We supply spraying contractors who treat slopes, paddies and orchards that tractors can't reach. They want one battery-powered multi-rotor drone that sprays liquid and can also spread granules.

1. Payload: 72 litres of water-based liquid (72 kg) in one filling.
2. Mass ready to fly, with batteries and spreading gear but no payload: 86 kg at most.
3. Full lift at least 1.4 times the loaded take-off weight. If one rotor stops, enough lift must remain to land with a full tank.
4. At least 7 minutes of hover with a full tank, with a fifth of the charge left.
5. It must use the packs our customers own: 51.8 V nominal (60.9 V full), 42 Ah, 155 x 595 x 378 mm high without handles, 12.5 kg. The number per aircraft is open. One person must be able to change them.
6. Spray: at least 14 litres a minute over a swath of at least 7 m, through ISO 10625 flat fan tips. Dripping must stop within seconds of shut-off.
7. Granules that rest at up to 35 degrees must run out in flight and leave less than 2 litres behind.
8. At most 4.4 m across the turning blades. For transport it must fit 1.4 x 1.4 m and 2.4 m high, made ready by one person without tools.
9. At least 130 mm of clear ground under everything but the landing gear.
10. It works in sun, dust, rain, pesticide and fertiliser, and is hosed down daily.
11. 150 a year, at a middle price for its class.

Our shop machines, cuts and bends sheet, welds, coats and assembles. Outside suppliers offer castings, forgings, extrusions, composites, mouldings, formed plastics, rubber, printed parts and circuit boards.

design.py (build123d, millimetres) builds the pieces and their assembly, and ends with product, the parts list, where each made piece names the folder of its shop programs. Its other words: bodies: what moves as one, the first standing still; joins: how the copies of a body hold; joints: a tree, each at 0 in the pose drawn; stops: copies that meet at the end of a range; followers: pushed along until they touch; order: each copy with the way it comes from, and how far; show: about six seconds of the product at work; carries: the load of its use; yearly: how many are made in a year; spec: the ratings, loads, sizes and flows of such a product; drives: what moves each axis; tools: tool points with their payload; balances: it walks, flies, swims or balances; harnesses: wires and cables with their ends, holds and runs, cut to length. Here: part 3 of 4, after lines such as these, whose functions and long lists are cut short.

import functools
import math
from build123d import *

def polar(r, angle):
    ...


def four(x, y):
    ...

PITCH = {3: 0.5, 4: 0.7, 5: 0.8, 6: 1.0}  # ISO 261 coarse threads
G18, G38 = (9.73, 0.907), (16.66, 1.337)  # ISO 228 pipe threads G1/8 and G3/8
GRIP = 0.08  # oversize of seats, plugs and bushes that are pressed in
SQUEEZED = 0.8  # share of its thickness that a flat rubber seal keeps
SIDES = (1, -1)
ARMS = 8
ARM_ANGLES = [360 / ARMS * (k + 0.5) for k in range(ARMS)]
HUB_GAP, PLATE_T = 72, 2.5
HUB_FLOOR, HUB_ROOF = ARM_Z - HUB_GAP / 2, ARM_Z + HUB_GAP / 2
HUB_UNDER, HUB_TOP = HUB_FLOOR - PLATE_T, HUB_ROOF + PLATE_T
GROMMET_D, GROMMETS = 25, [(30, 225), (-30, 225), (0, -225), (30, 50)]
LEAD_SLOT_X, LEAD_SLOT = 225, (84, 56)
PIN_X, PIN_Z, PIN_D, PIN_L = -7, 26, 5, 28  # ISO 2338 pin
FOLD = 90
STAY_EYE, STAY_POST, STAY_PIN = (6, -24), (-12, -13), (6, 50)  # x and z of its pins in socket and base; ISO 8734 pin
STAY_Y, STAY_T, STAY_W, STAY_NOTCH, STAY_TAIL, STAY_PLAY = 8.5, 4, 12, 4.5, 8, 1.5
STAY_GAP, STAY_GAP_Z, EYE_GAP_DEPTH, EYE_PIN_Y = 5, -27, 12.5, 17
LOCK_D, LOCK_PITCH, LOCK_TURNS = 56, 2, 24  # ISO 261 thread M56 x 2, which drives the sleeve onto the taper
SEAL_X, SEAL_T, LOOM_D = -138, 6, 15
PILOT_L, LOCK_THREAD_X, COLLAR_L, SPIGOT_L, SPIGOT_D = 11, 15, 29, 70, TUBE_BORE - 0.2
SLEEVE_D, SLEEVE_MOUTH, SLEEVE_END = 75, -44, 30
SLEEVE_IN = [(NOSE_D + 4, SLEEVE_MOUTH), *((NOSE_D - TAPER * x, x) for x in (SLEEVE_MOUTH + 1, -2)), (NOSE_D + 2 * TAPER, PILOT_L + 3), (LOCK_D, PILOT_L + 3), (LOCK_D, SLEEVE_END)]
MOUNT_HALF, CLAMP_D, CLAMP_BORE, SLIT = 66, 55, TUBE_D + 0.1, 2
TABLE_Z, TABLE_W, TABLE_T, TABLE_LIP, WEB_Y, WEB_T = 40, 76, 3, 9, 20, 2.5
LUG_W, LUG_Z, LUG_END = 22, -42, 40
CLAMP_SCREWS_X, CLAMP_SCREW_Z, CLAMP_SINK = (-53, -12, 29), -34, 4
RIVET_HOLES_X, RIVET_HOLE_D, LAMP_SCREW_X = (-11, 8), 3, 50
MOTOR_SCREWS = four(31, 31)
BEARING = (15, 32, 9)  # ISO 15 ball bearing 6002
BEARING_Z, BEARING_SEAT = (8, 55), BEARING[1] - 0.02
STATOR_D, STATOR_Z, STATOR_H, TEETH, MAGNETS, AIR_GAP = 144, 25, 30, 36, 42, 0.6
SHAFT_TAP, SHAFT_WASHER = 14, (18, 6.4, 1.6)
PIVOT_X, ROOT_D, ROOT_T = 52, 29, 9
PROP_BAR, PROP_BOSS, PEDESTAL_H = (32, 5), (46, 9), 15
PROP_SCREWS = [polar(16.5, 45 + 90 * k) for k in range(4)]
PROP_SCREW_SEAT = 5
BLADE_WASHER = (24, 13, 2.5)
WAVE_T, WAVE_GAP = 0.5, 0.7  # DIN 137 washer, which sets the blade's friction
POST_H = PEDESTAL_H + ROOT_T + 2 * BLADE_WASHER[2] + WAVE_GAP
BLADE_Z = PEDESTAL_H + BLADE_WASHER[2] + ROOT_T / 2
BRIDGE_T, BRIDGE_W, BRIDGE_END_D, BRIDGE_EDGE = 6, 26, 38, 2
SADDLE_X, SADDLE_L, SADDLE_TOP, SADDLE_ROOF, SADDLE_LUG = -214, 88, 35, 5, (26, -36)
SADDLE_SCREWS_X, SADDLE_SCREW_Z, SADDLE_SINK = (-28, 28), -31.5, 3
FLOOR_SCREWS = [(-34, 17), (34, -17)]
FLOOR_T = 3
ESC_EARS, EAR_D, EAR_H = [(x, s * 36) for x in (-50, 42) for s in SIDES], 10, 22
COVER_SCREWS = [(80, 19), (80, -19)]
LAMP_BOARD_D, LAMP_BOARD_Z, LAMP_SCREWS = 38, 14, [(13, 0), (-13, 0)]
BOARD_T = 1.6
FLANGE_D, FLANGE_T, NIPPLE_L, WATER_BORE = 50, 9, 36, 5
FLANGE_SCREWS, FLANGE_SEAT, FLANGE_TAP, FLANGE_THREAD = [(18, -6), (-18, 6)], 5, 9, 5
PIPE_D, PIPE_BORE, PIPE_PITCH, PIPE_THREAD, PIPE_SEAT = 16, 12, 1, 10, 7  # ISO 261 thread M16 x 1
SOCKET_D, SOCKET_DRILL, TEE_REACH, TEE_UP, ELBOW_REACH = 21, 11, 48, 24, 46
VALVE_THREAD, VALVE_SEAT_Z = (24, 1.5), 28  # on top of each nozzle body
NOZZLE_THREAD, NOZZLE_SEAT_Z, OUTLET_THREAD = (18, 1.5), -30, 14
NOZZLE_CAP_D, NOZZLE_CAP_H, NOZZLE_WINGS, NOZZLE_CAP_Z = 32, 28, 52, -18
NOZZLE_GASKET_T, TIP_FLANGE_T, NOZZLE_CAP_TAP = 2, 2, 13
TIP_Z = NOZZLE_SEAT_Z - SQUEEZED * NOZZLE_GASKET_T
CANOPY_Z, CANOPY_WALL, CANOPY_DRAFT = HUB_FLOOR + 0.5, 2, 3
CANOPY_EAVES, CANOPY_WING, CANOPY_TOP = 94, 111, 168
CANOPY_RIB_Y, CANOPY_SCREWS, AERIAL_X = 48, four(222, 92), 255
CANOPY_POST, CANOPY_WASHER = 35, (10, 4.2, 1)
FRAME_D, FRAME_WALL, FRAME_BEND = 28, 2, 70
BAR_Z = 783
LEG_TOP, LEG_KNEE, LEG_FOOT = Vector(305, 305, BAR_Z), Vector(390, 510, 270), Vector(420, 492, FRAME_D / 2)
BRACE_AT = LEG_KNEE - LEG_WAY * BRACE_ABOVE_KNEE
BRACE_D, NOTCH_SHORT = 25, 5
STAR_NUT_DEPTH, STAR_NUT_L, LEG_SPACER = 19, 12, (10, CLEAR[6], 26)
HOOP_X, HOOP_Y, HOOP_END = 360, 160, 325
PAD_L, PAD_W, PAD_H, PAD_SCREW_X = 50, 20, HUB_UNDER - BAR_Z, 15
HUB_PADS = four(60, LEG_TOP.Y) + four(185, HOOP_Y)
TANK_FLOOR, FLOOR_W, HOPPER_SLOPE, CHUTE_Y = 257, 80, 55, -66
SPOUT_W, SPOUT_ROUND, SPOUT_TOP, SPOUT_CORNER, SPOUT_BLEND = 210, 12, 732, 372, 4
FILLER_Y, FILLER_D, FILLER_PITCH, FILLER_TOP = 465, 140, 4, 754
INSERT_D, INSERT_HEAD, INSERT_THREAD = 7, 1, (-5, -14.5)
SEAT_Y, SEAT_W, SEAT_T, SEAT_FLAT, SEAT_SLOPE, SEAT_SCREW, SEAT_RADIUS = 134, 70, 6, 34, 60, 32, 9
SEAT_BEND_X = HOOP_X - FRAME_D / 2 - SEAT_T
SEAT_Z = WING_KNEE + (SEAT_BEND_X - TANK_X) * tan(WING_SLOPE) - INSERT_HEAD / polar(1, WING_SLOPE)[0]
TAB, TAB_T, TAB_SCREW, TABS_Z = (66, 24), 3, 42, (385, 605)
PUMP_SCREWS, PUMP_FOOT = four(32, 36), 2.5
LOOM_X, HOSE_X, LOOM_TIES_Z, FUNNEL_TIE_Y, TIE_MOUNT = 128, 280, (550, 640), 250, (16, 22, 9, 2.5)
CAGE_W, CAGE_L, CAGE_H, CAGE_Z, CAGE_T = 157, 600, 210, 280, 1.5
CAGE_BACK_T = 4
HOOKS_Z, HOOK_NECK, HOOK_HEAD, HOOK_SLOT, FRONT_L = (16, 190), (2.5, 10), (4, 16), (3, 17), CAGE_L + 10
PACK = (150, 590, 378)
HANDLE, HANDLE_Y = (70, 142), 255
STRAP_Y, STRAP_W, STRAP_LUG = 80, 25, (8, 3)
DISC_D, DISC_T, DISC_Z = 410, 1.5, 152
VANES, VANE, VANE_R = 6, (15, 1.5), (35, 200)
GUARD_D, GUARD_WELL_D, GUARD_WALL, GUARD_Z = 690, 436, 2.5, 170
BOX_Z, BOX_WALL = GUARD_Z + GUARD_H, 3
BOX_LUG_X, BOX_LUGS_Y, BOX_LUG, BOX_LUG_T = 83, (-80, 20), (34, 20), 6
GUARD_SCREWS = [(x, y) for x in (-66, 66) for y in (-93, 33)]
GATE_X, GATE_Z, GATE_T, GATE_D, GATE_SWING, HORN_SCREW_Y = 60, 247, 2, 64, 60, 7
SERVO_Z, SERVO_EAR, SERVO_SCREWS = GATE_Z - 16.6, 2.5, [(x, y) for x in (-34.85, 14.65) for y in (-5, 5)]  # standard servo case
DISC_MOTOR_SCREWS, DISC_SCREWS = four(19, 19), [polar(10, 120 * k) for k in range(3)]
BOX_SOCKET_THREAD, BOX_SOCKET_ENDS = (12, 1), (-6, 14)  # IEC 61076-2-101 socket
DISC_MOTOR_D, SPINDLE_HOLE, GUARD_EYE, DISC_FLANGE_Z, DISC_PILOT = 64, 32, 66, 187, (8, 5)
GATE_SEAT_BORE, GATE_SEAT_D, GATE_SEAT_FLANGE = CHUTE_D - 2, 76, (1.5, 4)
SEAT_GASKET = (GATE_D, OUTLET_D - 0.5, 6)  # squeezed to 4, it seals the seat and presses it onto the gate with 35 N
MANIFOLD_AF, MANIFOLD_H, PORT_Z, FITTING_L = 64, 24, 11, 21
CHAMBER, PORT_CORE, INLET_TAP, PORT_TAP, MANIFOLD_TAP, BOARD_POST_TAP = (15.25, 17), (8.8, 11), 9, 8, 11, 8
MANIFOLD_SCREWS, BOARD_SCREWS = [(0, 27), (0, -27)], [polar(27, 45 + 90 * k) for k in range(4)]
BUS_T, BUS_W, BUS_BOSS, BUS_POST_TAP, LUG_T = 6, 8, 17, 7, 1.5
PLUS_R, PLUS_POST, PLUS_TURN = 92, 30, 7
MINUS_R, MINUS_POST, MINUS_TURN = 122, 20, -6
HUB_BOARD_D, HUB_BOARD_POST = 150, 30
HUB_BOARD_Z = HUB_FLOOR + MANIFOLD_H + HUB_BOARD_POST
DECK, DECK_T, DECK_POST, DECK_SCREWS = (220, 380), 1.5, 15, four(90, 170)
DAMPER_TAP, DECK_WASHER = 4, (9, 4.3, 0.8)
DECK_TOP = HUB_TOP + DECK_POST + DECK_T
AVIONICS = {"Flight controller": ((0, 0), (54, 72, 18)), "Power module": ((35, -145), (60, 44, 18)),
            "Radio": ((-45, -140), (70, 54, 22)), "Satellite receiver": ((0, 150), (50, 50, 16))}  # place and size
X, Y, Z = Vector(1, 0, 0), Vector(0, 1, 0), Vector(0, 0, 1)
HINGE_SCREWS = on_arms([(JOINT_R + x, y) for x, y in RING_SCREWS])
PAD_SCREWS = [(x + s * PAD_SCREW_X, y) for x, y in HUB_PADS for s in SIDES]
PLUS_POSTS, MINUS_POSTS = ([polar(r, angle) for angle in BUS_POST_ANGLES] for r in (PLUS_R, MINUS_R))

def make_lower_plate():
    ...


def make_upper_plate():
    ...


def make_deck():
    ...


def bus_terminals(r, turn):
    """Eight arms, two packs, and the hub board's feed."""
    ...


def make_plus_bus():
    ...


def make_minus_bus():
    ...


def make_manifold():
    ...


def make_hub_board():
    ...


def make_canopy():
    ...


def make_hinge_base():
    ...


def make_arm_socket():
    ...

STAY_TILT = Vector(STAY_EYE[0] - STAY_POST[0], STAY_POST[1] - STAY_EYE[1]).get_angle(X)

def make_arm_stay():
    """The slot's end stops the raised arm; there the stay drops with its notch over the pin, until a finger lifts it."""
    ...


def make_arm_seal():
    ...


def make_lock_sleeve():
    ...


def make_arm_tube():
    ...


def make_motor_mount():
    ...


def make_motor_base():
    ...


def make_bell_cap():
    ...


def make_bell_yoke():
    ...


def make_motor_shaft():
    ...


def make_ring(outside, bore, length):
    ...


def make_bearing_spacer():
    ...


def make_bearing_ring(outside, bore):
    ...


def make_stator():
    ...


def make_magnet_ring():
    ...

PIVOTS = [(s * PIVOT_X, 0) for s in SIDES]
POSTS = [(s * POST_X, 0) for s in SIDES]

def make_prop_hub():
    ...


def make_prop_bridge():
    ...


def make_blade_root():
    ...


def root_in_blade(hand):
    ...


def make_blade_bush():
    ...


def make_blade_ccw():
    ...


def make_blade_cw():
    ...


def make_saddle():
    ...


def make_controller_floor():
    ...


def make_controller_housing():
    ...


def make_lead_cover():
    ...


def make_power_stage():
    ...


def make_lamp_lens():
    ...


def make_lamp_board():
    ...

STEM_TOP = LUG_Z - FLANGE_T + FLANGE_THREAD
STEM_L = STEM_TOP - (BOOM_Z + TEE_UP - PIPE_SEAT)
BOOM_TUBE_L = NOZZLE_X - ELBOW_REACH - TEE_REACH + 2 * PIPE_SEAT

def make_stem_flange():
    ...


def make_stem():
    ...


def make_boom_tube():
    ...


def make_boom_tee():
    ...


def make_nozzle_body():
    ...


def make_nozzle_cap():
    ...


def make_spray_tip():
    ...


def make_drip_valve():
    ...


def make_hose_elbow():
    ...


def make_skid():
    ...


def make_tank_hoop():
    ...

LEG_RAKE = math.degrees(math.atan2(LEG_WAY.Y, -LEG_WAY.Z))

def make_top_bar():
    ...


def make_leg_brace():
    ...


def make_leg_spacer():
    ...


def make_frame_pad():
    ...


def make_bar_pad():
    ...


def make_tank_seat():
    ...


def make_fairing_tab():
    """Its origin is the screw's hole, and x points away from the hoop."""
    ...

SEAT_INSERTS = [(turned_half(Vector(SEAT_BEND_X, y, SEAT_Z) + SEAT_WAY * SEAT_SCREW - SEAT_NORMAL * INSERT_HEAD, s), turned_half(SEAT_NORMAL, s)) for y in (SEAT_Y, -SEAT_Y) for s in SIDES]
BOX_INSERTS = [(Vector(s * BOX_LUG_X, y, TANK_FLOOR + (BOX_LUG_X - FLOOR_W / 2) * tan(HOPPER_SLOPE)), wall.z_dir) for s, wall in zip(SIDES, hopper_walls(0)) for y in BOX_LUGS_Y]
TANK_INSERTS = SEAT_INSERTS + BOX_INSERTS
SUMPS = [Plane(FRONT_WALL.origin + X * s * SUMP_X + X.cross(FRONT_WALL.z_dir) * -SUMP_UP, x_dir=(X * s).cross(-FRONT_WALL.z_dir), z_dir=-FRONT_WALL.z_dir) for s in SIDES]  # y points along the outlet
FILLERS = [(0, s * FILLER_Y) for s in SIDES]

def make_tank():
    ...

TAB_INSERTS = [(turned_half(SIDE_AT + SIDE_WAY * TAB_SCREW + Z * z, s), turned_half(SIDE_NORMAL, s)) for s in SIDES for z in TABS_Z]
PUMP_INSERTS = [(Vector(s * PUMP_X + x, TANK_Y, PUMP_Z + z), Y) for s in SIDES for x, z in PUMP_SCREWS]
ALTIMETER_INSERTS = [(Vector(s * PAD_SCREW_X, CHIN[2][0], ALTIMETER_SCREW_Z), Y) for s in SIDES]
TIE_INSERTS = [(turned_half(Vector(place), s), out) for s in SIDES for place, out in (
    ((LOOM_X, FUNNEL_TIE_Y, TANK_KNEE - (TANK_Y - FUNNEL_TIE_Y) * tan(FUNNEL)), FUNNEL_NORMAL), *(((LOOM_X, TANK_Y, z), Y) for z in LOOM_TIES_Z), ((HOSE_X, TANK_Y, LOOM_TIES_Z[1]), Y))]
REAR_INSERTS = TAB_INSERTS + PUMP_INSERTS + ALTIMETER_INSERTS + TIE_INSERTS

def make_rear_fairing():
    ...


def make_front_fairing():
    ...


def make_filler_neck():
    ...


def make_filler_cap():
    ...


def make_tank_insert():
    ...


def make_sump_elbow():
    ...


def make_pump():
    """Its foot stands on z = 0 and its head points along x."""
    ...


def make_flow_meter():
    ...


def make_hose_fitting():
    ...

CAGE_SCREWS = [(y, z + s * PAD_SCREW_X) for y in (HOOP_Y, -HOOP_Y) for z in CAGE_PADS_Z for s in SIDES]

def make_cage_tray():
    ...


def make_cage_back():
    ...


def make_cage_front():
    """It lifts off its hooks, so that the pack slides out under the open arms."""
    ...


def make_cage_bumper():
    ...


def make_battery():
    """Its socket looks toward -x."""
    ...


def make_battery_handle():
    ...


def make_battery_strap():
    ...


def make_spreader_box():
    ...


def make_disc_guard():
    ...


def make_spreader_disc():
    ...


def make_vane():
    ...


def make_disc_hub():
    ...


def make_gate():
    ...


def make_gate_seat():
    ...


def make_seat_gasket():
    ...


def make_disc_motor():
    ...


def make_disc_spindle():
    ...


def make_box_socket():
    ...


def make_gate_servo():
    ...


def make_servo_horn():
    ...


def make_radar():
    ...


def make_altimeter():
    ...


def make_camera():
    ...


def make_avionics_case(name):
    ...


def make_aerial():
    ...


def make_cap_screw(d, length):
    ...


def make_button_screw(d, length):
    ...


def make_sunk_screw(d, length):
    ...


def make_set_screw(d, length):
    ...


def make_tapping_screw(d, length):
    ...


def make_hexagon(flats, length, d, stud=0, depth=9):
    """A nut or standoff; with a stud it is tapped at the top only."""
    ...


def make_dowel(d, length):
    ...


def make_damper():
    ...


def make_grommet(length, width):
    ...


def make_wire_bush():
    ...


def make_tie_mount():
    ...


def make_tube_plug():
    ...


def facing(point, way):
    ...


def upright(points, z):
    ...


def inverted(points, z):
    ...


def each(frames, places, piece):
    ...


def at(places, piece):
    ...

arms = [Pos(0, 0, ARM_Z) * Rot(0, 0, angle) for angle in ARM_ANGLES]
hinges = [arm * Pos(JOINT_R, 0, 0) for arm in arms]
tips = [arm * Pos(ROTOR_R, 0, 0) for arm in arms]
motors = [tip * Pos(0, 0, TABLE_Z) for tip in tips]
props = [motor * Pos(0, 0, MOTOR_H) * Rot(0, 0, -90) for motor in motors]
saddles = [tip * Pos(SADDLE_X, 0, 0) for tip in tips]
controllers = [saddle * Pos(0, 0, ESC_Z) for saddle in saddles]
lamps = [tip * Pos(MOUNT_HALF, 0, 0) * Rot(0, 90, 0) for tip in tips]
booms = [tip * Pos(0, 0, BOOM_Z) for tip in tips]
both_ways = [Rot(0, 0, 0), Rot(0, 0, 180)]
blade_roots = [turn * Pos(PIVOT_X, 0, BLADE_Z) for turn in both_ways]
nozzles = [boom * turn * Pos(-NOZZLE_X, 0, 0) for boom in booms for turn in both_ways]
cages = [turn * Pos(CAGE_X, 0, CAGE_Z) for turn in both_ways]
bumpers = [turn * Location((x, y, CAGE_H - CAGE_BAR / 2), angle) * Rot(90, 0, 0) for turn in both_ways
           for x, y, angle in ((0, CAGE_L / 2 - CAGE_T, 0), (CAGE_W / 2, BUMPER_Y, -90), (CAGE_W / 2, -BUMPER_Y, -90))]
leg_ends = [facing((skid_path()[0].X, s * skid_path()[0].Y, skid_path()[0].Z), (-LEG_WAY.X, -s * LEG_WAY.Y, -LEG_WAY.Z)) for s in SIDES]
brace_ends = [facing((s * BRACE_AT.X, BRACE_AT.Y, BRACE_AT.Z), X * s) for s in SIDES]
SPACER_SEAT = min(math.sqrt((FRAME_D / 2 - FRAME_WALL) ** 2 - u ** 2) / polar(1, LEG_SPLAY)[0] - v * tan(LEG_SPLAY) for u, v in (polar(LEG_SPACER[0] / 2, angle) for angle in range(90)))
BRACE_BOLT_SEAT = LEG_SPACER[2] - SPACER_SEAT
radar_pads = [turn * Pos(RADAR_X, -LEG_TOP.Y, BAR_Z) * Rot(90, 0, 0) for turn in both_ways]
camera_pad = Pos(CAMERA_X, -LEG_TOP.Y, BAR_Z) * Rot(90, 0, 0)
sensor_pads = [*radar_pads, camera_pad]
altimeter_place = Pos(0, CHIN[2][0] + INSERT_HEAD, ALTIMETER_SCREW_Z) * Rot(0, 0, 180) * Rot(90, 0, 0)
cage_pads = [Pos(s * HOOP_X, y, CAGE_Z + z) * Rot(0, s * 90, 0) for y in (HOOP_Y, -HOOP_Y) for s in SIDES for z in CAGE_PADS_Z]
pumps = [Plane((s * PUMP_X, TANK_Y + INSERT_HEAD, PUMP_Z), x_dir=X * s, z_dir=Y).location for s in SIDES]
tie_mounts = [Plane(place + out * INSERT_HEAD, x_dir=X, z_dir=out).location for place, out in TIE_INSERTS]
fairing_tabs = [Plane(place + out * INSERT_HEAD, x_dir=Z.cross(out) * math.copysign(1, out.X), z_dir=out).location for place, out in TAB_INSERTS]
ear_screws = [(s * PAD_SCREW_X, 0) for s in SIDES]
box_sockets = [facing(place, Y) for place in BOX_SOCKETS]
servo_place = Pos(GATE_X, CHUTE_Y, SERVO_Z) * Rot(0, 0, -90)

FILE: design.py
PLUS_Z, MINUS_Z = HUB_FLOOR + PLUS_POST, HUB_FLOOR + MINUS_POST
WING_Z = CANOPY_Z + CANOPY_WING
AERIALS = [(s * AERIAL_X, 0) for s in SIDES]


def into_tank(inserts, grip):
    return [facing(place + out * (INSERT_HEAD + grip), out) for place, out in inserts]


def on_deck(name):
    return Pos(*AVIONICS[name][0], DECK_TOP) * make_avionics_case(name)


if __name__ == "__main__":
    assembly = Compound(children=[
        Pos(0, 0, HUB_UNDER) * make_lower_plate(),  # Lower plate-1
        Pos(0, 0, HUB_ROOF) * make_upper_plate(),  # Upper plate-1
        *at(hinges, make_hinge_base()),  # Hinge base
        *each(hinges, [facing((SEAL_X, 0, 0), X)], make_arm_seal()),  # Arm seal
        *at(inverted(HINGE_SCREWS, HUB_UNDER) + upright(HINGE_SCREWS, HUB_TOP), make_button_screw(5, 10)),  # Hub screw
        Pos(0, 0, CANOPY_Z) * make_canopy(),  # Canopy-1
        *at(upright(CANOPY_SCREWS, HUB_TOP), make_hexagon(7, CANOPY_POST, 4)),  # Canopy post
        *at(upright(CANOPY_SCREWS, WING_Z), make_ring(*CANOPY_WASHER)),  # Canopy washer
        *at(inverted(CANOPY_SCREWS, HUB_ROOF) + upright(CANOPY_SCREWS, WING_Z + SQUEEZED * CANOPY_WASHER[2]), make_button_screw(4, 10)),  # Canopy screw
        *at(upright(AERIALS, WING_Z), make_aerial()),  # Aerial
        *at(inverted(AERIALS, WING_Z - CANOPY_WALL), make_hexagon(10, 3.2, 6)),  # Aerial nut

        *at(upright(GROMMETS, HUB_UNDER), make_grommet(GROMMET_D, GROMMET_D)),  # Grommet
        *each(both_ways, [Pos(LEAD_SLOT_X, 0, HUB_UNDER)], make_grommet(*LEAD_SLOT)),  # Oval grommet
        Pos(0, 0, HUB_FLOOR) * make_manifold(),  # Manifold-1
        *at(inverted(MANIFOLD_SCREWS, HUB_UNDER), make_cap_screw(4, 12)),  # Manifold screw
        *each(arms, [facing((MANIFOLD_AF / 2, 0, PORT_Z - HUB_GAP / 2), X)], make_hose_fitting()),  # Hose fitting
        Pos(0, 0, HUB_UNDER) * make_flow_meter(),  # Flow meter-1
        *at(upright(PLUS_POSTS, HUB_FLOOR), make_hexagon(8, PLUS_POST, 4, depth=BUS_POST_TAP)),  # Plus post
        *at(upright(MINUS_POSTS, HUB_FLOOR), make_hexagon(8, MINUS_POST, 4, depth=BUS_POST_TAP)),  # Minus post
        Pos(0, 0, PLUS_Z) * make_plus_bus(),  # Plus bus-1
        Pos(0, 0, MINUS_Z) * make_minus_bus(),  # Minus bus-1
        *at(inverted(PLUS_POSTS + MINUS_POSTS, HUB_UNDER), make_button_screw(4, 8)),  # Post screw
        *at(upright(PLUS_POSTS, PLUS_Z + BUS_T) + upright(MINUS_POSTS, MINUS_Z + BUS_T), make_button_screw(4, 12)),  # Bus screw
        *at(upright(bus_terminals(PLUS_R, PLUS_TURN), PLUS_Z + BUS_T + LUG_T), make_button_screw(6, 8)),  # Terminal screw
        *at(upright(bus_terminals(MINUS_R, MINUS_TURN), MINUS_Z + BUS_T + LUG_T), make_button_screw(6, 8)),  # Terminal screw
        *at(upright(BOARD_SCREWS, HUB_FLOOR + MANIFOLD_H), make_hexagon(5.5, HUB_BOARD_POST, 3, stud=6)),  # Board post
        Pos(0, 0, HUB_BOARD_Z) * make_hub_board(),  # Hub board-1
        *at(upright(BOARD_SCREWS, HUB_BOARD_Z + BOARD_T), make_button_screw(3, 6)),  # Board screw
        *at(upright(DECK_SCREWS, HUB_TOP), make_damper()),  # Deck damper
        Pos(0, 0, DECK_TOP - DECK_T) * make_deck(),  # Deck-1
        *at(upright(DECK_SCREWS, DECK_TOP), make_ring(*DECK_WASHER)),  # Deck washer
        *at(inverted(DECK_SCREWS, HUB_ROOF) + upright(DECK_SCREWS, DECK_TOP + DECK_WASHER[2]), make_button_screw(4, 6)),  # Deck screw
        on_deck("Flight controller"),  # Flight controller-1
        on_deck("Power module"),  # Power module-1
        on_deck("Radio"),  # Radio-1
        on_deck("Satellite receiver"),  # Satellite receiver-1

        *at(hinges, make_arm_socket()),  # Arm socket
        *each(hinges, [facing((PIN_X, -PIN_L / 2, PIN_Z), Y)], make_dowel(PIN_D, PIN_L)),  # Hinge pin
        *each(hinges, [Pos(STAY_EYE[0], STAY_Y + STAY_T / 2, STAY_EYE[1]) * Rot(90, 0, -STAY_TILT)], make_arm_stay()),  # Arm stay
        *each(hinges, [facing((STAY_EYE[0], EYE_PIN_Y, STAY_EYE[1]), -Y)], make_dowel(PIN_D, PIN_L)),  # Eye pin
        *each(hinges, [facing((STAY_POST[0], STAY_PIN[1] / 2, STAY_POST[1]), -Y)], make_dowel(*STAY_PIN)),  # Stay pin
        *at(hinges, make_lock_sleeve()),  # Lock sleeve
        *at(tips, make_arm_tube()),  # Arm tube
        *at(tips, make_motor_mount()),  # Motor mount
        *each(tips, [facing((x, CLAMP_SINK - LUG_W / 2, CLAMP_SCREW_Z), -Y) for x in CLAMP_SCREWS_X], make_cap_screw(4, 16)),  # Mount screw

        *at(motors, make_motor_base()),  # Motor base
        *each(motors, inverted(MOTOR_SCREWS, -TABLE_T), make_cap_screw(4, 10)),  # Motor screw
        *at(motors, make_stator()),  # Stator
        *each(motors, [Pos(0, 0, z) for z in BEARING_Z], make_bearing_ring(BEARING[1], 21)),  # Bearing outer ring
        *each(motors, [Pos(0, 0, z) for z in BEARING_Z], make_bearing_ring(20.4, BEARING[0])),  # Bearing inner ring
        *each(motors, [Pos(0, 0, BEARING_Z[0] + BEARING[2])], make_bearing_spacer()),  # Bearing spacer
        *at(motors, make_motor_shaft()),  # Motor shaft
        *each(motors, [Pos(0, 0, BEARING_Z[0] - SHAFT_WASHER[2])], make_ring(*SHAFT_WASHER)),  # Shaft washer
        *each(motors, inverted([(0, 0)], BEARING_Z[0] - SHAFT_WASHER[2]), make_button_screw(6, 12)),  # Shaft screw
        *at(motors, make_bell_cap()),  # Bell cap
        *at(motors, make_bell_yoke()),  # Bell yoke
        *at(motors, make_magnet_ring()),  # Magnet ring

        *at(props, make_prop_hub()),  # Propeller hub
        *each(props, upright(PROP_SCREWS, PROP_SCREW_SEAT), make_cap_screw(4, 14)),  # Propeller screw
        *each(props, upright(PIVOTS, PEDESTAL_H), make_blade_bush()),  # Blade bush
        *each(props, upright(PIVOTS, PEDESTAL_H) + upright(PIVOTS, BLADE_Z + ROOT_T / 2), make_ring(*BLADE_WASHER)),  # Blade washer
        *each(props, upright(PIVOTS, POST_H - WAVE_GAP), make_ring(*BLADE_WASHER[:2], WAVE_T)),  # Wave washer
        *at([prop * root * root_in_blade((-1) ** k) for k, prop in enumerate(props) for root in blade_roots], make_blade_root()),  # Blade root
        *each(props[::2], blade_roots, make_blade_ccw()),  # Blade CCW
        *each(props[1::2], blade_roots, make_blade_cw()),  # Blade CW
        *each(props, [Pos(0, 0, POST_H)], make_prop_bridge()),  # Propeller bridge
        *each(props, upright(PIVOTS, POST_H + BRIDGE_T), make_sunk_screw(6, 30)),  # Blade bolt
        *each(props, upright(POSTS, POST_H + BRIDGE_T), make_sunk_screw(4, 16)),  # Bridge screw

        *at(saddles, make_saddle()),  # Saddle
        *each(saddles, [facing((x, SADDLE_SINK - SADDLE_LUG[0] / 2, SADDLE_SCREW_Z), -Y) for x in SADDLE_SCREWS_X], make_cap_screw(3, 20)),  # Saddle screw
        *each(saddles, [Pos(0, 0, SADDLE_TOP)], make_controller_floor()),  # Controller floor
        *each(controllers, upright(FLOOR_SCREWS, 0), make_button_screw(4, 8)),  # Floor screw
        *at(controllers, make_wire_bush()),  # Wire bush
        *at(controllers, make_controller_housing()),  # Controller housing
        *at(controllers, make_power_stage()),  # Power stage
        *each(controllers, upright(ESC_EARS, EAR_H), make_cap_screw(3, 25)),  # Housing screw
        *at(controllers, make_lead_cover()),  # Lead cover
        *each(controllers, inverted(COVER_SCREWS, -FLOOR_T), make_tapping_screw(2.9, 9.5)),  # Cover screw

        *at(lamps, make_lamp_lens()),  # Lamp lens

        *each(lamps, [Pos(0, 0, LAMP_BOARD_Z - BOARD_T)], make_lamp_board()),  # Lamp board
        *each(lamps, inverted(LAMP_SCREWS, LAMP_BOARD_Z - BOARD_T), make_tapping_screw(2.9, 9.5)),  # Lamp board screw
        *each(tips, [facing((LAMP_SCREW_X, s * CLAMP_D / 2, 0), Y * s) for s in SIDES], make_set_screw(3, 8)),  # Lens screw

        *at(tips, make_hose_elbow()),  # Hose elbow
        *each(tips, [Pos(0, 0, LUG_Z)], make_stem_flange()),  # Stem flange
        *each(tips, inverted(FLANGE_SCREWS, LUG_Z - FLANGE_SEAT), make_cap_screw(4, 12)),  # Flange screw
        *each(tips, [Pos(0, 0, STEM_TOP - STEM_L)], make_stem()),  # Stem
        *at(booms, make_boom_tee()),  # Boom tee
        *each(nozzles, inverted([(0, 0)], VALVE_SEAT_Z), make_drip_valve()),  # Drip valve
        *each(nozzles, [facing((ELBOW_REACH - PIPE_SEAT, 0, 0), X)], make_boom_tube()),  # Boom tube
        *at(nozzles, make_nozzle_body()),  # Nozzle body
        *each(nozzles, [Pos(0, 0, TIP_Z)], make_ring(16, 8, NOZZLE_GASKET_T)),  # Nozzle gasket
        *each(nozzles, [Pos(0, 0, TIP_Z)], make_spray_tip()),  # Spray tip
        *each(nozzles, [Pos(0, 0, NOZZLE_CAP_Z)], make_nozzle_cap()),  # Nozzle cap

        *at(both_ways, make_skid()),  # Skid
        *each(both_ways, [Pos(0, LEG_TOP.Y, BAR_Z) * Rot(LEG_RAKE, 0, 0)], make_top_bar()),  # Top bar
        *each(both_ways, leg_ends, make_tube_plug()),  # Tube plug
        *at(inverted(four(HOOP_X, HOOP_Y), HOOP_END), make_tube_plug()),  # Tube plug
        *each(both_ways, [Pos(0, BRACE_AT.Y, BRACE_AT.Z) * Rot(LEG_RAKE, 0, 0)], make_leg_brace()),  # Leg brace
        *each(both_ways, [end * Pos(0, 0, -STAR_NUT_DEPTH - STAR_NUT_L) for end in brace_ends], make_ring(BRACE_D - 2 * FRAME_WALL + GRIP, 6, STAR_NUT_L)),  # Star nut
        *each(both_ways, [end * Pos(0, 0, -SPACER_SEAT) for end in brace_ends], make_leg_spacer()),  # Leg spacer
        *each(both_ways, [end * Pos(0, 0, BRACE_BOLT_SEAT) for end in brace_ends], make_button_screw(6, 45)),  # Brace bolt
        *at([Pos(0, s * HOOP_Y, BAR_Z) for s in SIDES], make_tank_hoop()),  # Tank hoop
        *at([Pos(0, s * SEAT_Y, 0) * turn * Pos(SEAT_BEND_X, 0, SEAT_Z) for s in SIDES for turn in both_ways], make_tank_seat()),  # Tank seat
        *each(both_ways, fairing_tabs, make_fairing_tab()),  # Fairing tab
        *at(upright(HUB_PADS[:4], BAR_Z) + sensor_pads, make_bar_pad()),  # Bar pad
        *at(upright(HUB_PADS[4:], BAR_Z) + cage_pads, make_frame_pad()),  # Frame pad
        *at(upright(PAD_SCREWS, HUB_FLOOR), make_button_screw(5, 10)),  # Frame screw

        Pos(0, 0, 0) * make_tank(),  # Tank-1
        *at(upright(FILLERS, SPOUT_TOP), make_filler_neck()),  # Filler neck
        *at(upright(FILLERS, FILLER_TOP), make_filler_cap()),  # Filler cap
        both_ways[0] * make_rear_fairing(),  # Rear fairing-1
        both_ways[1] * make_front_fairing(),  # Front fairing-1
        *at([facing(place, out) for place, out in TANK_INSERTS + REAR_INSERTS] + [both_ways[1] * facing(place, out) for place, out in TAB_INSERTS], make_tank_insert()),  # Tank insert
        *each(both_ways, into_tank(TAB_INSERTS, TAB_T), make_button_screw(5, 16)),  # Fairing screw
        *at(into_tank(SEAT_INSERTS, SEAT_T), make_button_screw(5, 20)),  # Seat screw
        *at(into_tank(PUMP_INSERTS + ALTIMETER_INSERTS, PUMP_FOOT) + into_tank(TIE_INSERTS, TIE_MOUNT[3]), make_button_screw(5, 16)),  # Tank screw
        *at([sump.location for sump in SUMPS], make_sump_elbow()),  # Sump elbow
        *at(tie_mounts, make_tie_mount()),  # Tie mount
        *at(pumps, make_pump()),  # Pump
        altimeter_place * make_altimeter(),  # Ground radar-1
        *each(radar_pads, [Pos(0, 0, PAD_H)], make_radar()),  # Radar
        camera_pad * Pos(0, 0, PAD_H) * make_camera(),  # Camera-1
        *each(sensor_pads, upright(ear_screws, PAD_H + PLATE_T), make_button_screw(5, 10)),  # Sensor screw

        *at(cages, make_cage_tray()),  # Cage tray
        *each(cages, [Plane.YZ.offset(-CAGE_W / 2 - CAGE_BACK_T).location], make_cage_back()),  # Cage back
        *each(cages, [Plane.YZ.offset(CAGE_W / 2).location], make_cage_front()),  # Cage front
        *each(cages, [facing((-CAGE_W / 2, y, z), X) for y, z in CAGE_SCREWS], make_sunk_screw(5, 12)),  # Cage screw
        *each(cages, bumpers, make_cage_bumper()),  # Cage bumper
        *each(cages, [Pos(0, 0, CAGE_T)], make_battery()),  # Battery
        *each(cages, [Pos(0, s * HANDLE_Y, CAGE_T + PACK[2]) for s in SIDES], make_battery_handle()),  # Battery handle
        *each(cages, [Pos(0, STRAP_Y, 0)], make_battery_strap()),  # Battery strap

        Pos(0, 0, BOX_Z) * make_spreader_box(),  # Spreader box-1
        *at(into_tank(BOX_INSERTS, BOX_LUG_T), make_button_screw(5, 20)),  # Box screw
        box_sockets[0] * make_box_socket(),  # Gate socket-1
        box_sockets[1] * make_box_socket(),  # Disc socket-1
        *at(box_sockets, make_hexagon(15, 3, BOX_SOCKET_THREAD[0])),  # Socket nut
        Pos(0, CHUTE_Y, GATE_Z + GATE_T) * make_gate_seat(),  # Gate seat-1
        Pos(0, CHUTE_Y, (GATE_Z + GATE_T + GATE_SEAT_FLANGE[1] + TANK_FLOOR - SEAT_GASKET[2]) / 2) * make_seat_gasket(),  # Seat gasket-1
        servo_place * make_gate_servo(),  # Gate servo-1
        Pos(GATE_X, CHUTE_Y, SERVO_Z) * make_servo_horn(),  # Servo horn-1
        *each([servo_place], upright(SERVO_SCREWS, SERVO_EAR), make_tapping_screw(3.5, 13)),  # Servo screw
        Pos(GATE_X, CHUTE_Y, GATE_Z) * make_gate(),  # Gate-1
        *at([Pos(GATE_X, CHUTE_Y + s * HORN_SCREW_Y, GATE_Z + GATE_T) for s in SIDES], make_button_screw(3, 6)),  # Gate screw
        Pos(0, 0, BOX_Z + BOX_WALL) * make_disc_motor(),  # Disc motor-1
        Pos(0, 0, DISC_FLANGE_Z) * make_disc_spindle(),  # Disc spindle-1
        *at(inverted(DISC_MOTOR_SCREWS, BOX_Z), make_button_screw(4, 10)),  # Disc motor screw
        Pos(0, 0, GUARD_Z) * make_disc_guard(),  # Disc guard-1
        *at(inverted(GUARD_SCREWS, BOX_Z - GUARD_WALL), make_tapping_screw(3.5, 13)),  # Guard screw
        Pos(0, 0, DISC_Z + DISC_T) * make_disc_hub(),  # Disc hub-1
        Pos(0, 0, DISC_Z) * make_spreader_disc(),  # Spreader disc-1
        *at([Rot(0, 0, 360 / VANES * k) * Pos(VANE_R[0], 0, DISC_Z + DISC_T) for k in range(VANES)], make_vane()),  # Vane
        *at(inverted(DISC_SCREWS, DISC_Z), make_button_screw(4, 40)),  # Disc screw
    ])


# Pieces

def made(name, material, finish, **more):
    return {name: {"folder": name.lower().replace(" ", "_"), "material": material, "finish": finish, **more}}


def bought(name, what, material, finish, grams, **more):
    return {name: {"bought": what, "material": material, "finish": finish, "grams": grams, **more}}


def thread(male, d, pitch, start, end):
    return {"male": male, "d": d, "pitch": pitch, "from": list(start), "to": list(end)}


def tapped(d, points, z0, z1):
    return [thread(False, d, PITCH[d], (x, y, z0), (x, y, z1)) for x, y in points]


def tapped_ends(d, length, depth):
    return tapped(d, [(0, 0)], 0, depth) + tapped(d, [(0, 0)], length, length - depth)


def pipe_threads(length):
    return [thread(True, PIPE_D, PIPE_PITCH, Z * a, Z * b) for a, b in ((0, PIPE_THREAD), (length, length - PIPE_THREAD))]


def pipe_socket(way, reach):
    return thread(False, PIPE_D, PIPE_PITCH, way * reach, way * (reach - PIPE_SEAT - 2))


AL, HARD_AL, SHEET_AL = "aluminium 6061-T6", "aluminium 7075-T6", "aluminium 5052-H32"
STAINLESS, NYLON, ACETAL = "stainless steel 304", "PA6-GF30", "acetal (POM)"
LEG_STEEL = "steel 25CrMo4"
ANODISED, PAINTED, BLACK = "black anodised", "black paint", "black plastic"
MOTOR_KIT = "frameless brushless outrunner motor 144 x 30, 36 slots, 42 poles, 80 rpm/V, 60 V, 5 kW, 8 kW peak"
DISC_DRIVE = "sealed brushless gear motor with driver, 60 V 150 W, 1500 rpm, 0.9 N m"
SERVO = "waterproof servo standard 65 g, digital, 270 deg, 3.2 N m, 7.4 V"
BATTERY = "smart lithium polymer battery 14S 51.8 V 42 Ah with protection, fuse, switch and thermistor"
SCREWS = {"ISO7380 M5x10": ("Hub screw", "Frame screw", "Sensor screw"), "ISO10642 M5x12": ("Cage screw",), "ISO7380 M4x10": ("Canopy screw", "Disc motor screw"),
          "ISO7380 M4x12": ("Bus screw",), "ISO7089 M4": ("Deck washer",), "DIN137 M12": ("Wave washer",),
          "ISO4762 M4x12": ("Manifold screw", "Flange screw"), "ISO7380 M6x8": ("Terminal screw",), "ISO7380 M3x6": ("Board screw", "Gate screw"),
          "ISO7380 M4x6": ("Deck screw",), "ISO4762 M4x16": ("Mount screw",), "ISO4762 M4x10": ("Motor screw",), "ISO7380 M6x12": ("Shaft screw",),
          "ISO4762 M4x14": ("Propeller screw",), "ISO10642 M6x30": ("Blade bolt",), "ISO10642 M4x16": ("Bridge screw",), "ISO4762 M3x20": ("Saddle screw",),
          "ISO7380 M4x8": ("Floor screw", "Post screw"), "ISO4762 M3x25": ("Housing screw",), "TAPPING 2.9x9.5": ("Cover screw", "Lamp board screw"), "ISO4026 M3x8": ("Lens screw",),
          "ISO7380 M6x45": ("Brace bolt",), "ISO7380 M5x16": ("Tank screw", "Fairing screw"), "ISO7380 M5x20": ("Box screw", "Seat screw"), "TAPPING 3.5x13": ("Servo screw", "Guard screw"),
          "ISO7380 M4x40": ("Disc screw",), "ISO2338 5x28": ("Hinge pin", "Eye pin"), "ISO4035 M6": ("Aerial nut",), "BEARING 6002": ("Bearing outer ring", "Bearing inner ring")}
SOCKET_THREADS, SPREADER_SOCKETS = [thread(True, *BOX_SOCKET_THREAD, Z * BOX_SOCKET_ENDS[1], Z * 0)], ["Gate socket-1", "Disc socket-1"]
BLACKENED = ("Mount screw", "Flange screw", "Motor screw", "Saddle screw", "Lens screw", "Blade bolt", "Bridge screw", "Propeller screw", "Disc screw", "Brace bolt", "Cover screw")

pieces = {
    **made("Lower plate", HARD_AL, ANODISED), **made("Upper plate", HARD_AL, ANODISED), **made("Deck", SHEET_AL, ANODISED),
    **made("Canopy", "ASA", "#d81414 plastic"), **made("Manifold", ACETAL, "white plastic", threads=[thread(False, *G38, Z * 0, Z * INLET_TAP)] + [
        thread(False, *G18, (*polar(MANIFOLD_AF / 2, a), PORT_Z), (*polar(MANIFOLD_AF / 2 - PORT_TAP, a), PORT_Z)) for a in ARM_ANGLES]),
    **made("Plus bus", "copper", "tin"), **made("Minus bus", "copper", "tin"), **made("Hub board", "FR4", "green"), **made("Lamp board", "FR4", "white"),
    **made("Arm socket", HARD_AL, ANODISED, threads=[thread(True, LOCK_D, LOCK_PITCH, X * COLLAR_L, X * LOCK_THREAD_X)]),
    **made("Lock sleeve", HARD_AL, ANODISED, threads=[thread(False, LOCK_D, LOCK_PITCH, X * SLEEVE_IN[-2][1], X * SLEEVE_END)]),
    **made("Hinge base", HARD_AL, ANODISED), **made("Motor mount", AL, ANODISED), **made("Motor base", AL, ANODISED), **made("Bell cap", AL, ANODISED),
    **made("Bell yoke", "mild steel S235", PAINTED), **made("Motor shaft", "stainless steel 420", "stainless steel"), **made("Bearing spacer", AL, "aluminium"),
    **made("Propeller hub", HARD_AL, ANODISED), **made("Propeller bridge", HARD_AL, ANODISED), **made("Blade bush", "stainless steel 303", "stainless steel"), **made("Blade root", HARD_AL, ANODISED),
    **made("Arm stay", HARD_AL, ANODISED), **made("Arm seal", "rubber EPDM", "black rubber"), **made("Blade CCW", NYLON, BLACK), **made("Blade CW", NYLON, BLACK),
    **made("Saddle", AL, ANODISED), **made("Controller floor", HARD_AL, ANODISED), **made("Controller housing", AL, ANODISED), **made("Lead cover", NYLON, BLACK),
    **made("Lamp lens", "PC", "clear"), **made("Stem flange", AL, ANODISED, threads=[thread(False, PIPE_D, PIPE_PITCH, Z * -FLANGE_T, Z * (FLANGE_THREAD - FLANGE_T))]),
    **made("Stem", AL, ANODISED, threads=pipe_threads(STEM_L)), **made("Boom tube", AL, ANODISED, threads=pipe_threads(BOOM_TUBE_L)),
    **made("Boom tee", NYLON, BLACK, threads=[pipe_socket(X, TEE_REACH), pipe_socket(-X, TEE_REACH), pipe_socket(Z, TEE_UP)]),
    **made("Nozzle body", NYLON, BLACK, threads=[pipe_socket(X, ELBOW_REACH), thread(True, *VALVE_THREAD, Z * VALVE_SEAT_Z, Z * (VALVE_SEAT_Z - OUTLET_THREAD)), thread(True, *NOZZLE_THREAD, Z * NOZZLE_SEAT_Z, Z * (NOZZLE_SEAT_Z + OUTLET_THREAD))]),
    **made("Nozzle cap", ACETAL, "#2a3a96 plastic", threads=[thread(False, *NOZZLE_THREAD, Z * 0, Z * -NOZZLE_CAP_TAP)]),
    **made("Skid", LEG_STEEL, PAINTED), **made("Top bar", LEG_STEEL, PAINTED), **made("Bar pad", LEG_STEEL, PAINTED), **made("Leg brace", AL, PAINTED), **made("Tank hoop", AL, PAINTED),
    **made("Leg spacer", AL, "aluminium"), **made("Tank seat", SHEET_AL, PAINTED), **made("Frame pad", AL, PAINTED), **made("Tank", "HDPE", "#e4e4e4 plastic"),
    **made("Rear fairing", "HDPE", "#e4e4e4 plastic"), **made("Front fairing", "HDPE", "#e4e4e4 plastic"), **made("Fairing tab", SHEET_AL, PAINTED),
    **made("Cage tray", SHEET_AL, PAINTED), **made("Cage back", SHEET_AL, PAINTED), **made("Cage front", SHEET_AL, PAINTED), **made("Cage bumper", "foam", "black rubber"),
    **made("Spreader box", "PA12", BLACK), **made("Disc guard", "ASA", BLACK), **made("Spreader disc", SHEET_AL, PAINTED), **made("Vane", "aluminium 6063-T6", PAINTED),
    **made("Disc hub", AL, ANODISED), **made("Gate", STAINLESS, "stainless steel"), **made("Gate seat", "PTFE", "white plastic"),
    **made("Seat gasket", "foam", "black rubber"),  # closed-cell EPDM

    **bought("Arm tube", "roll-wrapped carbon fibre tube 50 x 46, cut and drilled", "carbon fibre", "#262628 plastic", 609),
    **bought("Stator", MOTOR_KIT, "steel", "copper", 1590),  # 1020 g of laminations, 465 g of copper at half fill and 105 g of carrier
    **bought("Magnet ring", MOTOR_KIT, "steel", "nickel", 276),
    **bought("Power stage", "potted brushless speed controller board 14S 60.9 V 150 A with 5 V lamp output", "FR4", "dark green plastic", 95),
    **bought("Shaft washer", "large washer ISO7093 M6, 18 x 1.6", "stainless steel", "stainless steel", 3),
    **bought("Stay pin", "hardened dowel pin 6 m6 x 50, stainless C1, ISO 8734", "stainless steel 420", "stainless steel", 11),
    **bought("Hose elbow", "push-in union elbow, 8 mm tube, 10 bar", ACETAL, BLACK, 8),
    **bought("Hose fitting", "push-in fitting G1/8, 8 mm tube, straight, 10 bar", "brass", "nickel", 17, threads=[thread(True, *G18, Z * 0, Z * -6)]),
    **bought("Drip valve", "diaphragm check valve end cap, FKM, opens at 0.7 bar", "PP", BLACK, 18, threads=[thread(False, *VALVE_THREAD, Z * 11, Z * 0)]),
    **bought("Nozzle gasket", "nozzle gasket 16 x 8 x 2, EPDM", "rubber EPDM", "black rubber", 0.4),
    **bought("Spray tip", "flat fan spray tip ISO 10625 110-025, 1 l/min at 3 bar", ACETAL, "#8c78c8 plastic", 1.4),
    **bought("Flow meter", "flow meter with two 12 mm push-in inlets, G3/8 outlet, 20 l/min, 5 V", "PP", BLACK, 90, threads=[thread(True, *G38, Z * 0, Z * 9)]),
    **bought("Pump", "brushless diaphragm pump with driver, 60 V 150 W, 8 l/min, 12 mm push-in ports", "PA6", BLACK, 720),
    **bought("Sump elbow", "tank elbow with EPDM bush and strainer, 12 mm push-in", "PP", "white plastic", 13),
    **bought("Filler neck", "spin-weld tank neck 140 mm, threaded", "HDPE", "#e4e4e4 plastic", 81, threads=[thread(True, FILLER_D, FILLER_PITCH, Z * (FILLER_TOP - SPOUT_TOP), Z * 0)]),
    **bought("Filler cap", "vented tank lid 140 mm with gasket", "PP", "#c8d21e plastic", 160, threads=[thread(False, FILLER_D, FILLER_PITCH, Z * -19, Z * 0)]),
    **bought("Tank insert", "blind rivet nut M5, closed end, knurled, flat head with seal, stainless", "stainless steel", "stainless steel", 3.5, threads=tapped(5, [(0, 0)], *INSERT_THREAD), set=True),
    **bought("Battery", BATTERY, "PC-ABS", "#808284 plastic", 12400), **bought("Battery handle", BATTERY, "PA6", BLACK, 50),
    **bought("Battery strap", "webbing strap 25 mm with cam buckle", "fabric", "black fabric", 45),
    **bought("Radar", "obstacle radar 24 GHz, 30 m, CAN, 12 V 2 W", "PC", "dark grey plastic", 130),
    **bought("Ground radar", "terrain radar 24 GHz, 10 m, CAN, 12 V 2 W", "PC", BLACK, 110),
    **bought("Camera", "1080p camera with two night lights, 12 V 8 W", "aluminium", BLACK, 110),
    **bought("Flight controller", "agricultural flight controller with two inertial units, 5 V 4 W", "aluminium", "dark grey paint", 90),
    **bought("Power module", "power module, 60 V in, 12 V, 7.4 V and 5 V out, 6 W loss", "aluminium", PAINTED, 80),
    **bought("Radio", "2.4 GHz control and video air unit, 12 V 5 W", "aluminium", PAINTED, 100),
    **bought("Satellite receiver", "satellite receiver with compass and patch aerial, 5 V 1 W", "ABS", BLACK, 45),
    **bought("Aerial", "2.4 GHz stud-mounted whip aerial with coax lead", "TPE", BLACK, 14, threads=[thread(True, 6, 1, Z * 0, Z * -10)]),
    **bought("Disc motor", DISC_DRIVE, "aluminium", PAINTED, 400, threads=tapped(4, DISC_MOTOR_SCREWS, 0, 10)),
    **bought("Disc spindle", DISC_DRIVE, "stainless steel", "stainless steel", 58, threads=tapped(4, DISC_SCREWS, 0, 8)),
    **bought("Gate servo", SERVO, "PA6", BLACK, 62), **bought("Servo horn", SERVO, "aluminium", "aluminium", 4, threads=tapped(3, [(0, s * HORN_SCREW_Y) for s in SIDES], GATE_Z - SERVO_Z, 12.1)),
    **bought("Canopy post", "hexagon standoff M4 x 35, female-female, aluminium", "aluminium", "aluminium", 3.4, threads=tapped_ends(4, CANOPY_POST, 9)),
    **bought("Canopy washer", "rubber washer M4, 4.2 x 10 x 1, EPDM", "rubber EPDM", "black rubber", 0.1),
    **bought("Plus post", "insulating standoff M4 x 30, two brass inserts", NYLON, "red plastic", 2, threads=tapped_ends(4, PLUS_POST, BUS_POST_TAP)),
    **bought("Minus post", "insulating standoff M4 x 20, two brass inserts", NYLON, BLACK, 1.3, threads=tapped_ends(4, MINUS_POST, BUS_POST_TAP)),
    **bought("Board post", "hexagon standoff M3 x 30, male-female, brass", "brass", "brass", 6.5, threads=[thread(True, 3, 0.5, Z * 0, Z * -6), *tapped_ends(3, HUB_BOARD_POST, 9)[1:]]),
    **bought("Deck damper", "rubber buffer mount 15 x 15 M4, two tapped holes", "rubber", "black rubber", 6, threads=tapped_ends(4, DECK_POST, DAMPER_TAP)),
    **bought("Grommet", "rubber grommet for a 25 mm hole, 2.5 mm panel", "rubber", "black rubber", 2.5, flexible=True),
    **bought("Oval grommet", "oval rubber grommet 84 x 56, 2.5 mm panel", "rubber", "black rubber", 7, flexible=True),
    **bought("Wire bush", "oval flanged cable bush 40 x 22", "PA6", BLACK, 2),
    **bought("Gate socket", "M12 panel socket, A-coded, 3 pins, IP67, 250 V 4 A", "brass", "nickel", 12, threads=SOCKET_THREADS),
    **bought("Disc socket", "M12 panel socket, B-coded, 3 pins, IP67, 250 V 4 A", "brass", "nickel", 12, threads=SOCKET_THREADS),
    **bought("Socket nut", "panel nut M12 x 1, 15 across flats", "brass", "nickel", 2, threads=[thread(False, *BOX_SOCKET_THREAD, Z * 0, Z * 3)]),
    **bought("Tie mount", "cable tie mount 22 x 16 for an M5 screw", "PA6", "white plastic", 2.3),
    **bought("Tube plug", "ribbed plug for round tube 28 x 2", "LDPE", BLACK, 3),
    **bought("Star nut", "threaded tube insert M6 for round tube 25 x 2", "steel", "zinc steel", 9, threads=tapped(6, [(0, 0)], STAR_NUT_L, 0)),
    "Blade washer": {"bought": "NYLON M12", "finish": BLACK},
    **{name: {"bought": standard, "finish": "blackened steel" if name in BLACKENED else "stainless steel"} for standard, names in SCREWS.items() for name in names},
}


# Bodies, joints and joins

def run(name, first, last):
    return [f"{name}-{n}" for n in range(first, last + 1)]


def of(k, name, count=1):
    """The copies of a piece that belong to arm, cage or hoop k."""
    return run(name, k * count + 1, (k + 1) * count)


def one(k, name):
    return f"{name}-{k + 1}"


def point(frame, x, y, z):
    return [round(v, 3) for v in (frame * Pos(x, y, z)).position]


def way(frame, x, y, z):
    return [round(v, 6) for v in (frame * Pos(x, y, z)).position - frame.position]


ON_ARM = {"Arm socket": 1, "Eye pin": 1, "Arm tube": 1, "Motor mount": 1, "Mount screw": 3, "Motor base": 1, "Motor screw": 4, "Stator": 1, "Bearing outer ring": 2, "Saddle": 1,
          "Saddle screw": 2, "Controller floor": 1, "Floor screw": 2, "Wire bush": 1, "Controller housing": 1, "Power stage": 1, "Housing screw": 4, "Lead cover": 1, "Cover screw": 2,
          "Lamp lens": 1, "Lamp board": 1, "Lamp board screw": 2, "Lens screw": 2, "Hose elbow": 1, "Stem flange": 1, "Flange screw": 2, "Stem": 1, "Boom tee": 1,
          "Drip valve": 2, "Boom tube": 2, "Nozzle body": 2, "Nozzle gasket": 2, "Spray tip": 2, "Nozzle cap": 2}
ON_ROTOR = {"Bell cap": 1, "Bell yoke": 1, "Magnet ring": 1, "Motor shaft": 1, "Bearing inner ring": 2, "Bearing spacer": 1, "Shaft washer": 1, "Shaft screw": 1,
            "Propeller hub": 1, "Propeller screw": 4, "Blade bush": 2, "Blade washer": 4, "Wave washer": 2, "Propeller bridge": 1, "Blade bolt": 2, "Bridge screw": 2}


def blades_of(k):
    return of(k // 2, "Blade CW" if k % 2 else "Blade CCW", 2)


bodies = {"frame": ["Lower plate-1"], "gate": ["Servo horn-1", "Gate-1", *run("Gate screw", 1, 2)],
          "disc": ["Disc spindle-1", "Disc hub-1", "Spreader disc-1", *run("Vane", 1, VANES), *run("Disc screw", 1, 3)]}
joints = [{"name": "spreader", "type": "hinge", "on": "frame", "moves": "disc", "at": [0, 0, BOX_Z], "axis": [0, 0, 1]},
          {"name": "gate", "type": "hinge", "on": "frame", "moves": "gate", "at": [GATE_X, CHUTE_Y, SERVO_Z + 9], "axis": [0, 0, -1], "range": [0, GATE_SWING]}]
drives = [{"joint": "spreader", "by": ["Disc motor-1", "Disc spindle-1"], "rated": 0.9, "peak": 1.8, "speed": 9000},
          {"joint": "gate", "by": ["Gate servo-1", "Servo horn-1"], "rated": 1, "peak": 3.2, "speed": 460}]
stops, followers, joins = [], [], []
for k in range(ARMS):
    n = k + 1
    bodies[f"arm {n}"] = [copy for name, count in ON_ARM.items() for copy in of(k, name, count)]
    bodies[f"sleeve {n}"], bodies[f"stay {n}"] = of(k, "Lock sleeve"), of(k, "Arm stay")
    bodies[f"rotor {n}"] = [copy for name, count in ON_ROTOR.items() for copy in of(k, name, count)]
    joints += [{"name": f"fold {n}", "type": "hinge", "on": "frame", "moves": f"arm {n}", "at": point(hinges[k], PIN_X, 0, PIN_Z), "axis": way(arms[k], 0, -1, 0),
                "range": [0, FOLD], "after": {f"lock {n}": 360 * LOCK_TURNS}, "holds_by": [one(k, "Lock sleeve"), one(k, "Hinge base")]},
               {"name": f"lock {n}", "type": "screw", "on": f"arm {n}", "moves": f"sleeve {n}", "at": point(hinges[k], 0, 0, 0), "axis": way(arms[k], 1, 0, 0),
                "pitch": LOCK_PITCH, "range": [0, 360 * LOCK_TURNS], "comes_out": True},  # it leaves its thread after 7.5 turns and slides the rest
               {"name": f"stay {n}", "type": "hinge", "on": f"arm {n}", "moves": f"stay {n}", "at": point(hinges[k], STAY_EYE[0], STAY_Y, STAY_EYE[1]), "axis": way(arms[k], 0, 1, 0),
                "range": [-7, 16]},
               {"name": f"rotor {n}", "type": "hinge", "on": f"arm {n}", "moves": f"rotor {n}", "at": point(motors[k], 0, 0, STATOR_Z), "axis": [0, 0, (-1) ** k]}]
    for side, copy, root, (x, y) in zip("ab", blades_of(k), of(k, "Blade root", 2), PIVOTS):
        bodies[f"blade {n}{side}"] = [root, copy]
        joins.append([copy, root, "overmould"])
        joints.append({"name": f"blade {n}{side}", "type": "hinge", "on": f"rotor {n}", "moves": f"blade {n}{side}", "at": point(props[k], x, y, BLADE_Z),
                       "axis": [0, 0, -1 if x > 0 else 1], "range": [-100, 100], "holds_by": [of(k, "Blade washer", 4)[x < 0], root]})
    drives.append({"joint": f"rotor {n}", "by": [one(k, "Stator"), one(k, "Magnet ring")], "rated": 13.5, "peak": 21, "speed": 24600})
    stops += [{"joint": f"fold {n}", "at": angle, "between": [one(k, a), one(k, b)]} for angle, a, b in ((0, "Arm socket", "Hinge base"), (FOLD, "Arm stay", "Stay pin"))]
    followers.append({"joint": f"stay {n}", "between": [one(k, "Arm stay"), one(k, "Stay pin")], "pushed": True})  # its weight also drops the notch over the pin
    joins += [[one(k, a), one(k, b), how] for a, b, how in (
        ("Arm socket", "Arm tube", "glue"), ("Hinge pin", "Hinge base", "press"), ("Stay pin", "Hinge base", "press"), ("Eye pin", "Arm socket", "press"),
        ("Stator", "Motor base", "press"), ("Bell yoke", "Bell cap", "glue"), ("Magnet ring", "Bell yoke", "glue"), ("Motor shaft", "Bell cap", "press"),
        ("Power stage", "Controller housing", "glue"),  # potted in heat-conducting silicone
        ("Hose elbow", "Stem flange", "press"),  # its collet locks in the nipple's groove
        ("Arm seal", "Hinge base", "glue"),  # bedded in sealant, which also fills the gaps in the loom
        ("Wire bush", "Controller floor", "press"))]
    joins += [[ring, one(k, "Motor base"), "press"] for ring in of(k, "Bearing outer ring", 2)]

BAR_PADS = [["Bar pad-1", "Bar pad-2", "Bar pad-6"], ["Bar pad-3", "Bar pad-4", "Bar pad-5", "Bar pad-7"]]
HOOP_PADS = [run("Frame pad", 1, 2) + run("Frame pad", 5, 8), run("Frame pad", 3, 4) + run("Frame pad", 9, 12)]
for k in range(2):  # TIG welds
    joins += [[copy, one(k, "Top bar"), "weld"] for copy in run("Skid", 1, 2) + BAR_PADS[k]]
    joins += [[copy, one(k, "Tank hoop"), "weld"] for copy in of(k, "Tank seat", 2) + HOOP_PADS[k] + of(k, "Fairing tab", len(TAB_INSERTS))]
    joins += [[one(k, "Cage back"), one(k, "Cage tray"), "weld"], [one(k, "Cage front"), one(k, "Cage tray"), "rests"]]
    walls = [one(k, wall) for side in ("Cage front", "Cage back") for wall in ("Cage tray", side, side)]
    joins += [[copy, wall, "glue"] for copy, wall in zip(of(k, "Cage bumper", len(bumpers)), walls)]
    joins += [[copy, one(k, "Skid"), "press"] for copy in of(k, "Tube plug", 2)] + [[copy, one(k, "Tank hoop"), "press"] for copy in of(k + 2, "Tube plug", 2)]
    joins += [[copy, one(k, "Leg brace"), "press"] for copy in of(k, "Star nut", 2)]  # their sprung teeth bite into the tube
joins += [[copy, "Spreader disc-1", "weld"] for copy in run("Vane", 1, VANES)]  # spot welds
INSERTED = [("Tank-1", out) for _, out in TANK_INSERTS] + [("Rear fairing-1", out) for _, out in REAR_INSERTS] + [("Front fairing-1", -out) for _, out in TAB_INSERTS]
joins += [[one(k, "Tank insert"), shell, "stake"] for k, (shell, _) in enumerate(INSERTED)]
joins += [[copy, "Tank-1", "snap"] for copy in run("Sump elbow", 1, 2)]  # the lip of its rubber bush catches behind the wall
joins += [[copy, "Tank-1", "weld"] for copy in run("Filler neck", 1, 2)]  # spin welds
joins += [[f"{name}-1", "Deck-1", "glue"] for name in AVIONICS]  # foam tape


# Order of assembly
# Every machine screw in metal takes medium thread locker. The M16 x 1 and G3/8 pipe threads take thread sealant, which also keeps the fittings' angle.

def put(copies, come_from=None, travel=50):
    step = {"put": [copies] if isinstance(copies, str) else copies}
    return step if come_from is None else {**step, "from": list(come_from), "travel": travel}


def group(name, *steps):
    return {"group": name, "steps": list(steps)}


def with_inserts(shell):
    return [put(shell), *[put(one(k, "Tank insert"), out, 20) for k, (name, out) in enumerate(INSERTED) if name == shell]]


def hoop_steps(k):
    pads, tabs, shell = HOOP_PADS[k], of(k, "Fairing tab", len(TAB_INSERTS)), ("Rear fairing", "Front fairing")[k]
    return group(f"hoop {k + 1}", put(one(k, "Tank hoop")), *[put(copy, -X * s) for copy, s in zip(of(k, "Tank seat", 2), SIDES)], put(pads[:2], Z), put(pads[2:4], X), put(pads[4:], -X),
                 put(tabs[:2], -X * SIDES[k]), put(tabs[2:], X * SIDES[k]), put(of(k + 2, "Tube plug", 2), -Z),
                 group(shell.lower(), *with_inserts(f"{shell}-1")), put(f"@{shell.lower()}", -Z, 500),
                 *[put(copy, out * SIDES[k], 20) for copy, (_, out) in zip(of(k, "Fairing screw", len(TAB_INSERTS)), TAB_INSERTS)])


def cage_steps(k):
    out, foam = X * SIDES[k], of(k, "Cage bumper", len(bumpers))
    return [group(f"cage {k + 1}", put(one(k, "Cage tray")), put(one(k, "Cage back"), -out), put(foam[:1] + foam[3:], Z)), put(f"@cage {k + 1}", out, 200), put(of(k, "Cage screw", 8), out, 20)]


def pack_steps(k):
    out, foam = X * SIDES[k], of(k, "Cage bumper", len(bumpers))
    return [group(f"pack {k + 1}", put(one(k, "Battery")), put(of(k, "Battery handle", 2), Z)),  # the pack is sold with its handles on
            put(f"@pack {k + 1}", out, 300), group(f"front {k + 1}", put(one(k, "Cage front")), put(foam[1:3], -out)),
            {"put": [f"@front {k + 1}"], "path": [[0, 0, HOOK_HEAD[1] - HOOK_NECK[1] + 0.5], list(out * 50)]},
            {"put": of(k, "Battery strap"), "in_place": "tied"}]  # drawn tight in its cam buckle

def motor_steps(k):
    outer, inner = of(k, "Bearing outer ring", 2), of(k, "Bearing inner ring", 2)
    return [group(f"bell {k + 1}", put(one(k, "Bell cap")), put(one(k, "Motor shaft"), Z, 90), put(one(k, "Bell yoke"), -Z, 70), put(one(k, "Magnet ring"), -Z, 60)),
            group(f"motor {k + 1}", put(one(k, "Motor base")), put([outer[0], inner[0]], -Z), put(one(k, "Bearing spacer"), Z, 70), put([outer[1], inner[1]], Z),
                  put(one(k, "Stator"), Z, 70), put(f"@bell {k + 1}", Z, 80), put(one(k, "Shaft washer"), -Z), put(one(k, "Shaft screw"), -Z)),
            put(f"@motor {k + 1}", Z), put(of(k, "Motor screw", 4), -Z, 20)]


def boom_steps(k):
    out = Vector(way(arms[k], 1, 0, 0))
    ends = [put(copy, side, 30) for name in ("Boom tube", "Nozzle body") for copy, side in zip(of(k, name, 2), (-out, out))]
    return [group(f"boom {k + 1}", put(one(k, "Boom tee")), *ends, put(of(k, "Drip valve", 2), Z), put(of(k, "Nozzle gasket", 2), -Z), put(of(k, "Spray tip", 2), -Z),
                  put(of(k, "Nozzle cap", 2), -Z), put(one(k, "Stem"), Z)),
            group(f"feed {k + 1}", put(one(k, "Hose elbow"))), put(f"@feed {k + 1}", out, 110),
            put(one(k, "Stem flange"), -Z), put(of(k, "Flange screw", 2), -Z), put(f"@boom {k + 1}", -Z)]


def arm_steps(k):
    out, side = Vector(way(arms[k], 1, 0, 0)), Vector(way(arms[k], 0, 1, 0))
    return [group(f"tube {k + 1}", put(one(k, "Arm tube")), put(one(k, "Arm socket"), -out, 100)),
            put(one(k, "Arm stay"), way(arms[k] * Rot(0, STAY_TILT - 8, 0), 1, 0, 0), 100), put(one(k, "Stay pin"), side, 70), put(f"@tube {k + 1}", out), put([one(k, "Hinge pin"), one(k, "Eye pin")], side),
            put(one(k, "Lock sleeve"), out, 1400), put(one(k, "Saddle"), out, 350), put(of(k, "Saddle screw", 2), -side), put(one(k, "Motor mount"), out, 150),
            put(of(k, "Mount screw", 3), -side), *motor_steps(k), *boom_steps(k),
            group(f"floor {k + 1}", put(one(k, "Controller floor")), put(one(k, "Lead cover"), Z), put(of(k, "Cover screw", 2), -Z)),
            put(f"@floor {k + 1}", Z, 120), put(of(k, "Floor screw", 2) + of(k, "Wire bush"), Z),
            group(f"controller {k + 1}", put(one(k, "Controller housing")), put(one(k, "Power stage"), -Z)), put(f"@controller {k + 1}", Z), put(of(k, "Housing screw", 4), Z),
            group(f"lamp {k + 1}", put(one(k, "Lamp lens")), put(one(k, "Lamp board"), -out), put(of(k, "Lamp board screw", 2), -out)), put(f"@lamp {k + 1}", out),
            *[put(copy, side * s) for copy, s in zip(of(k, "Lens screw", 2), SIDES)]]
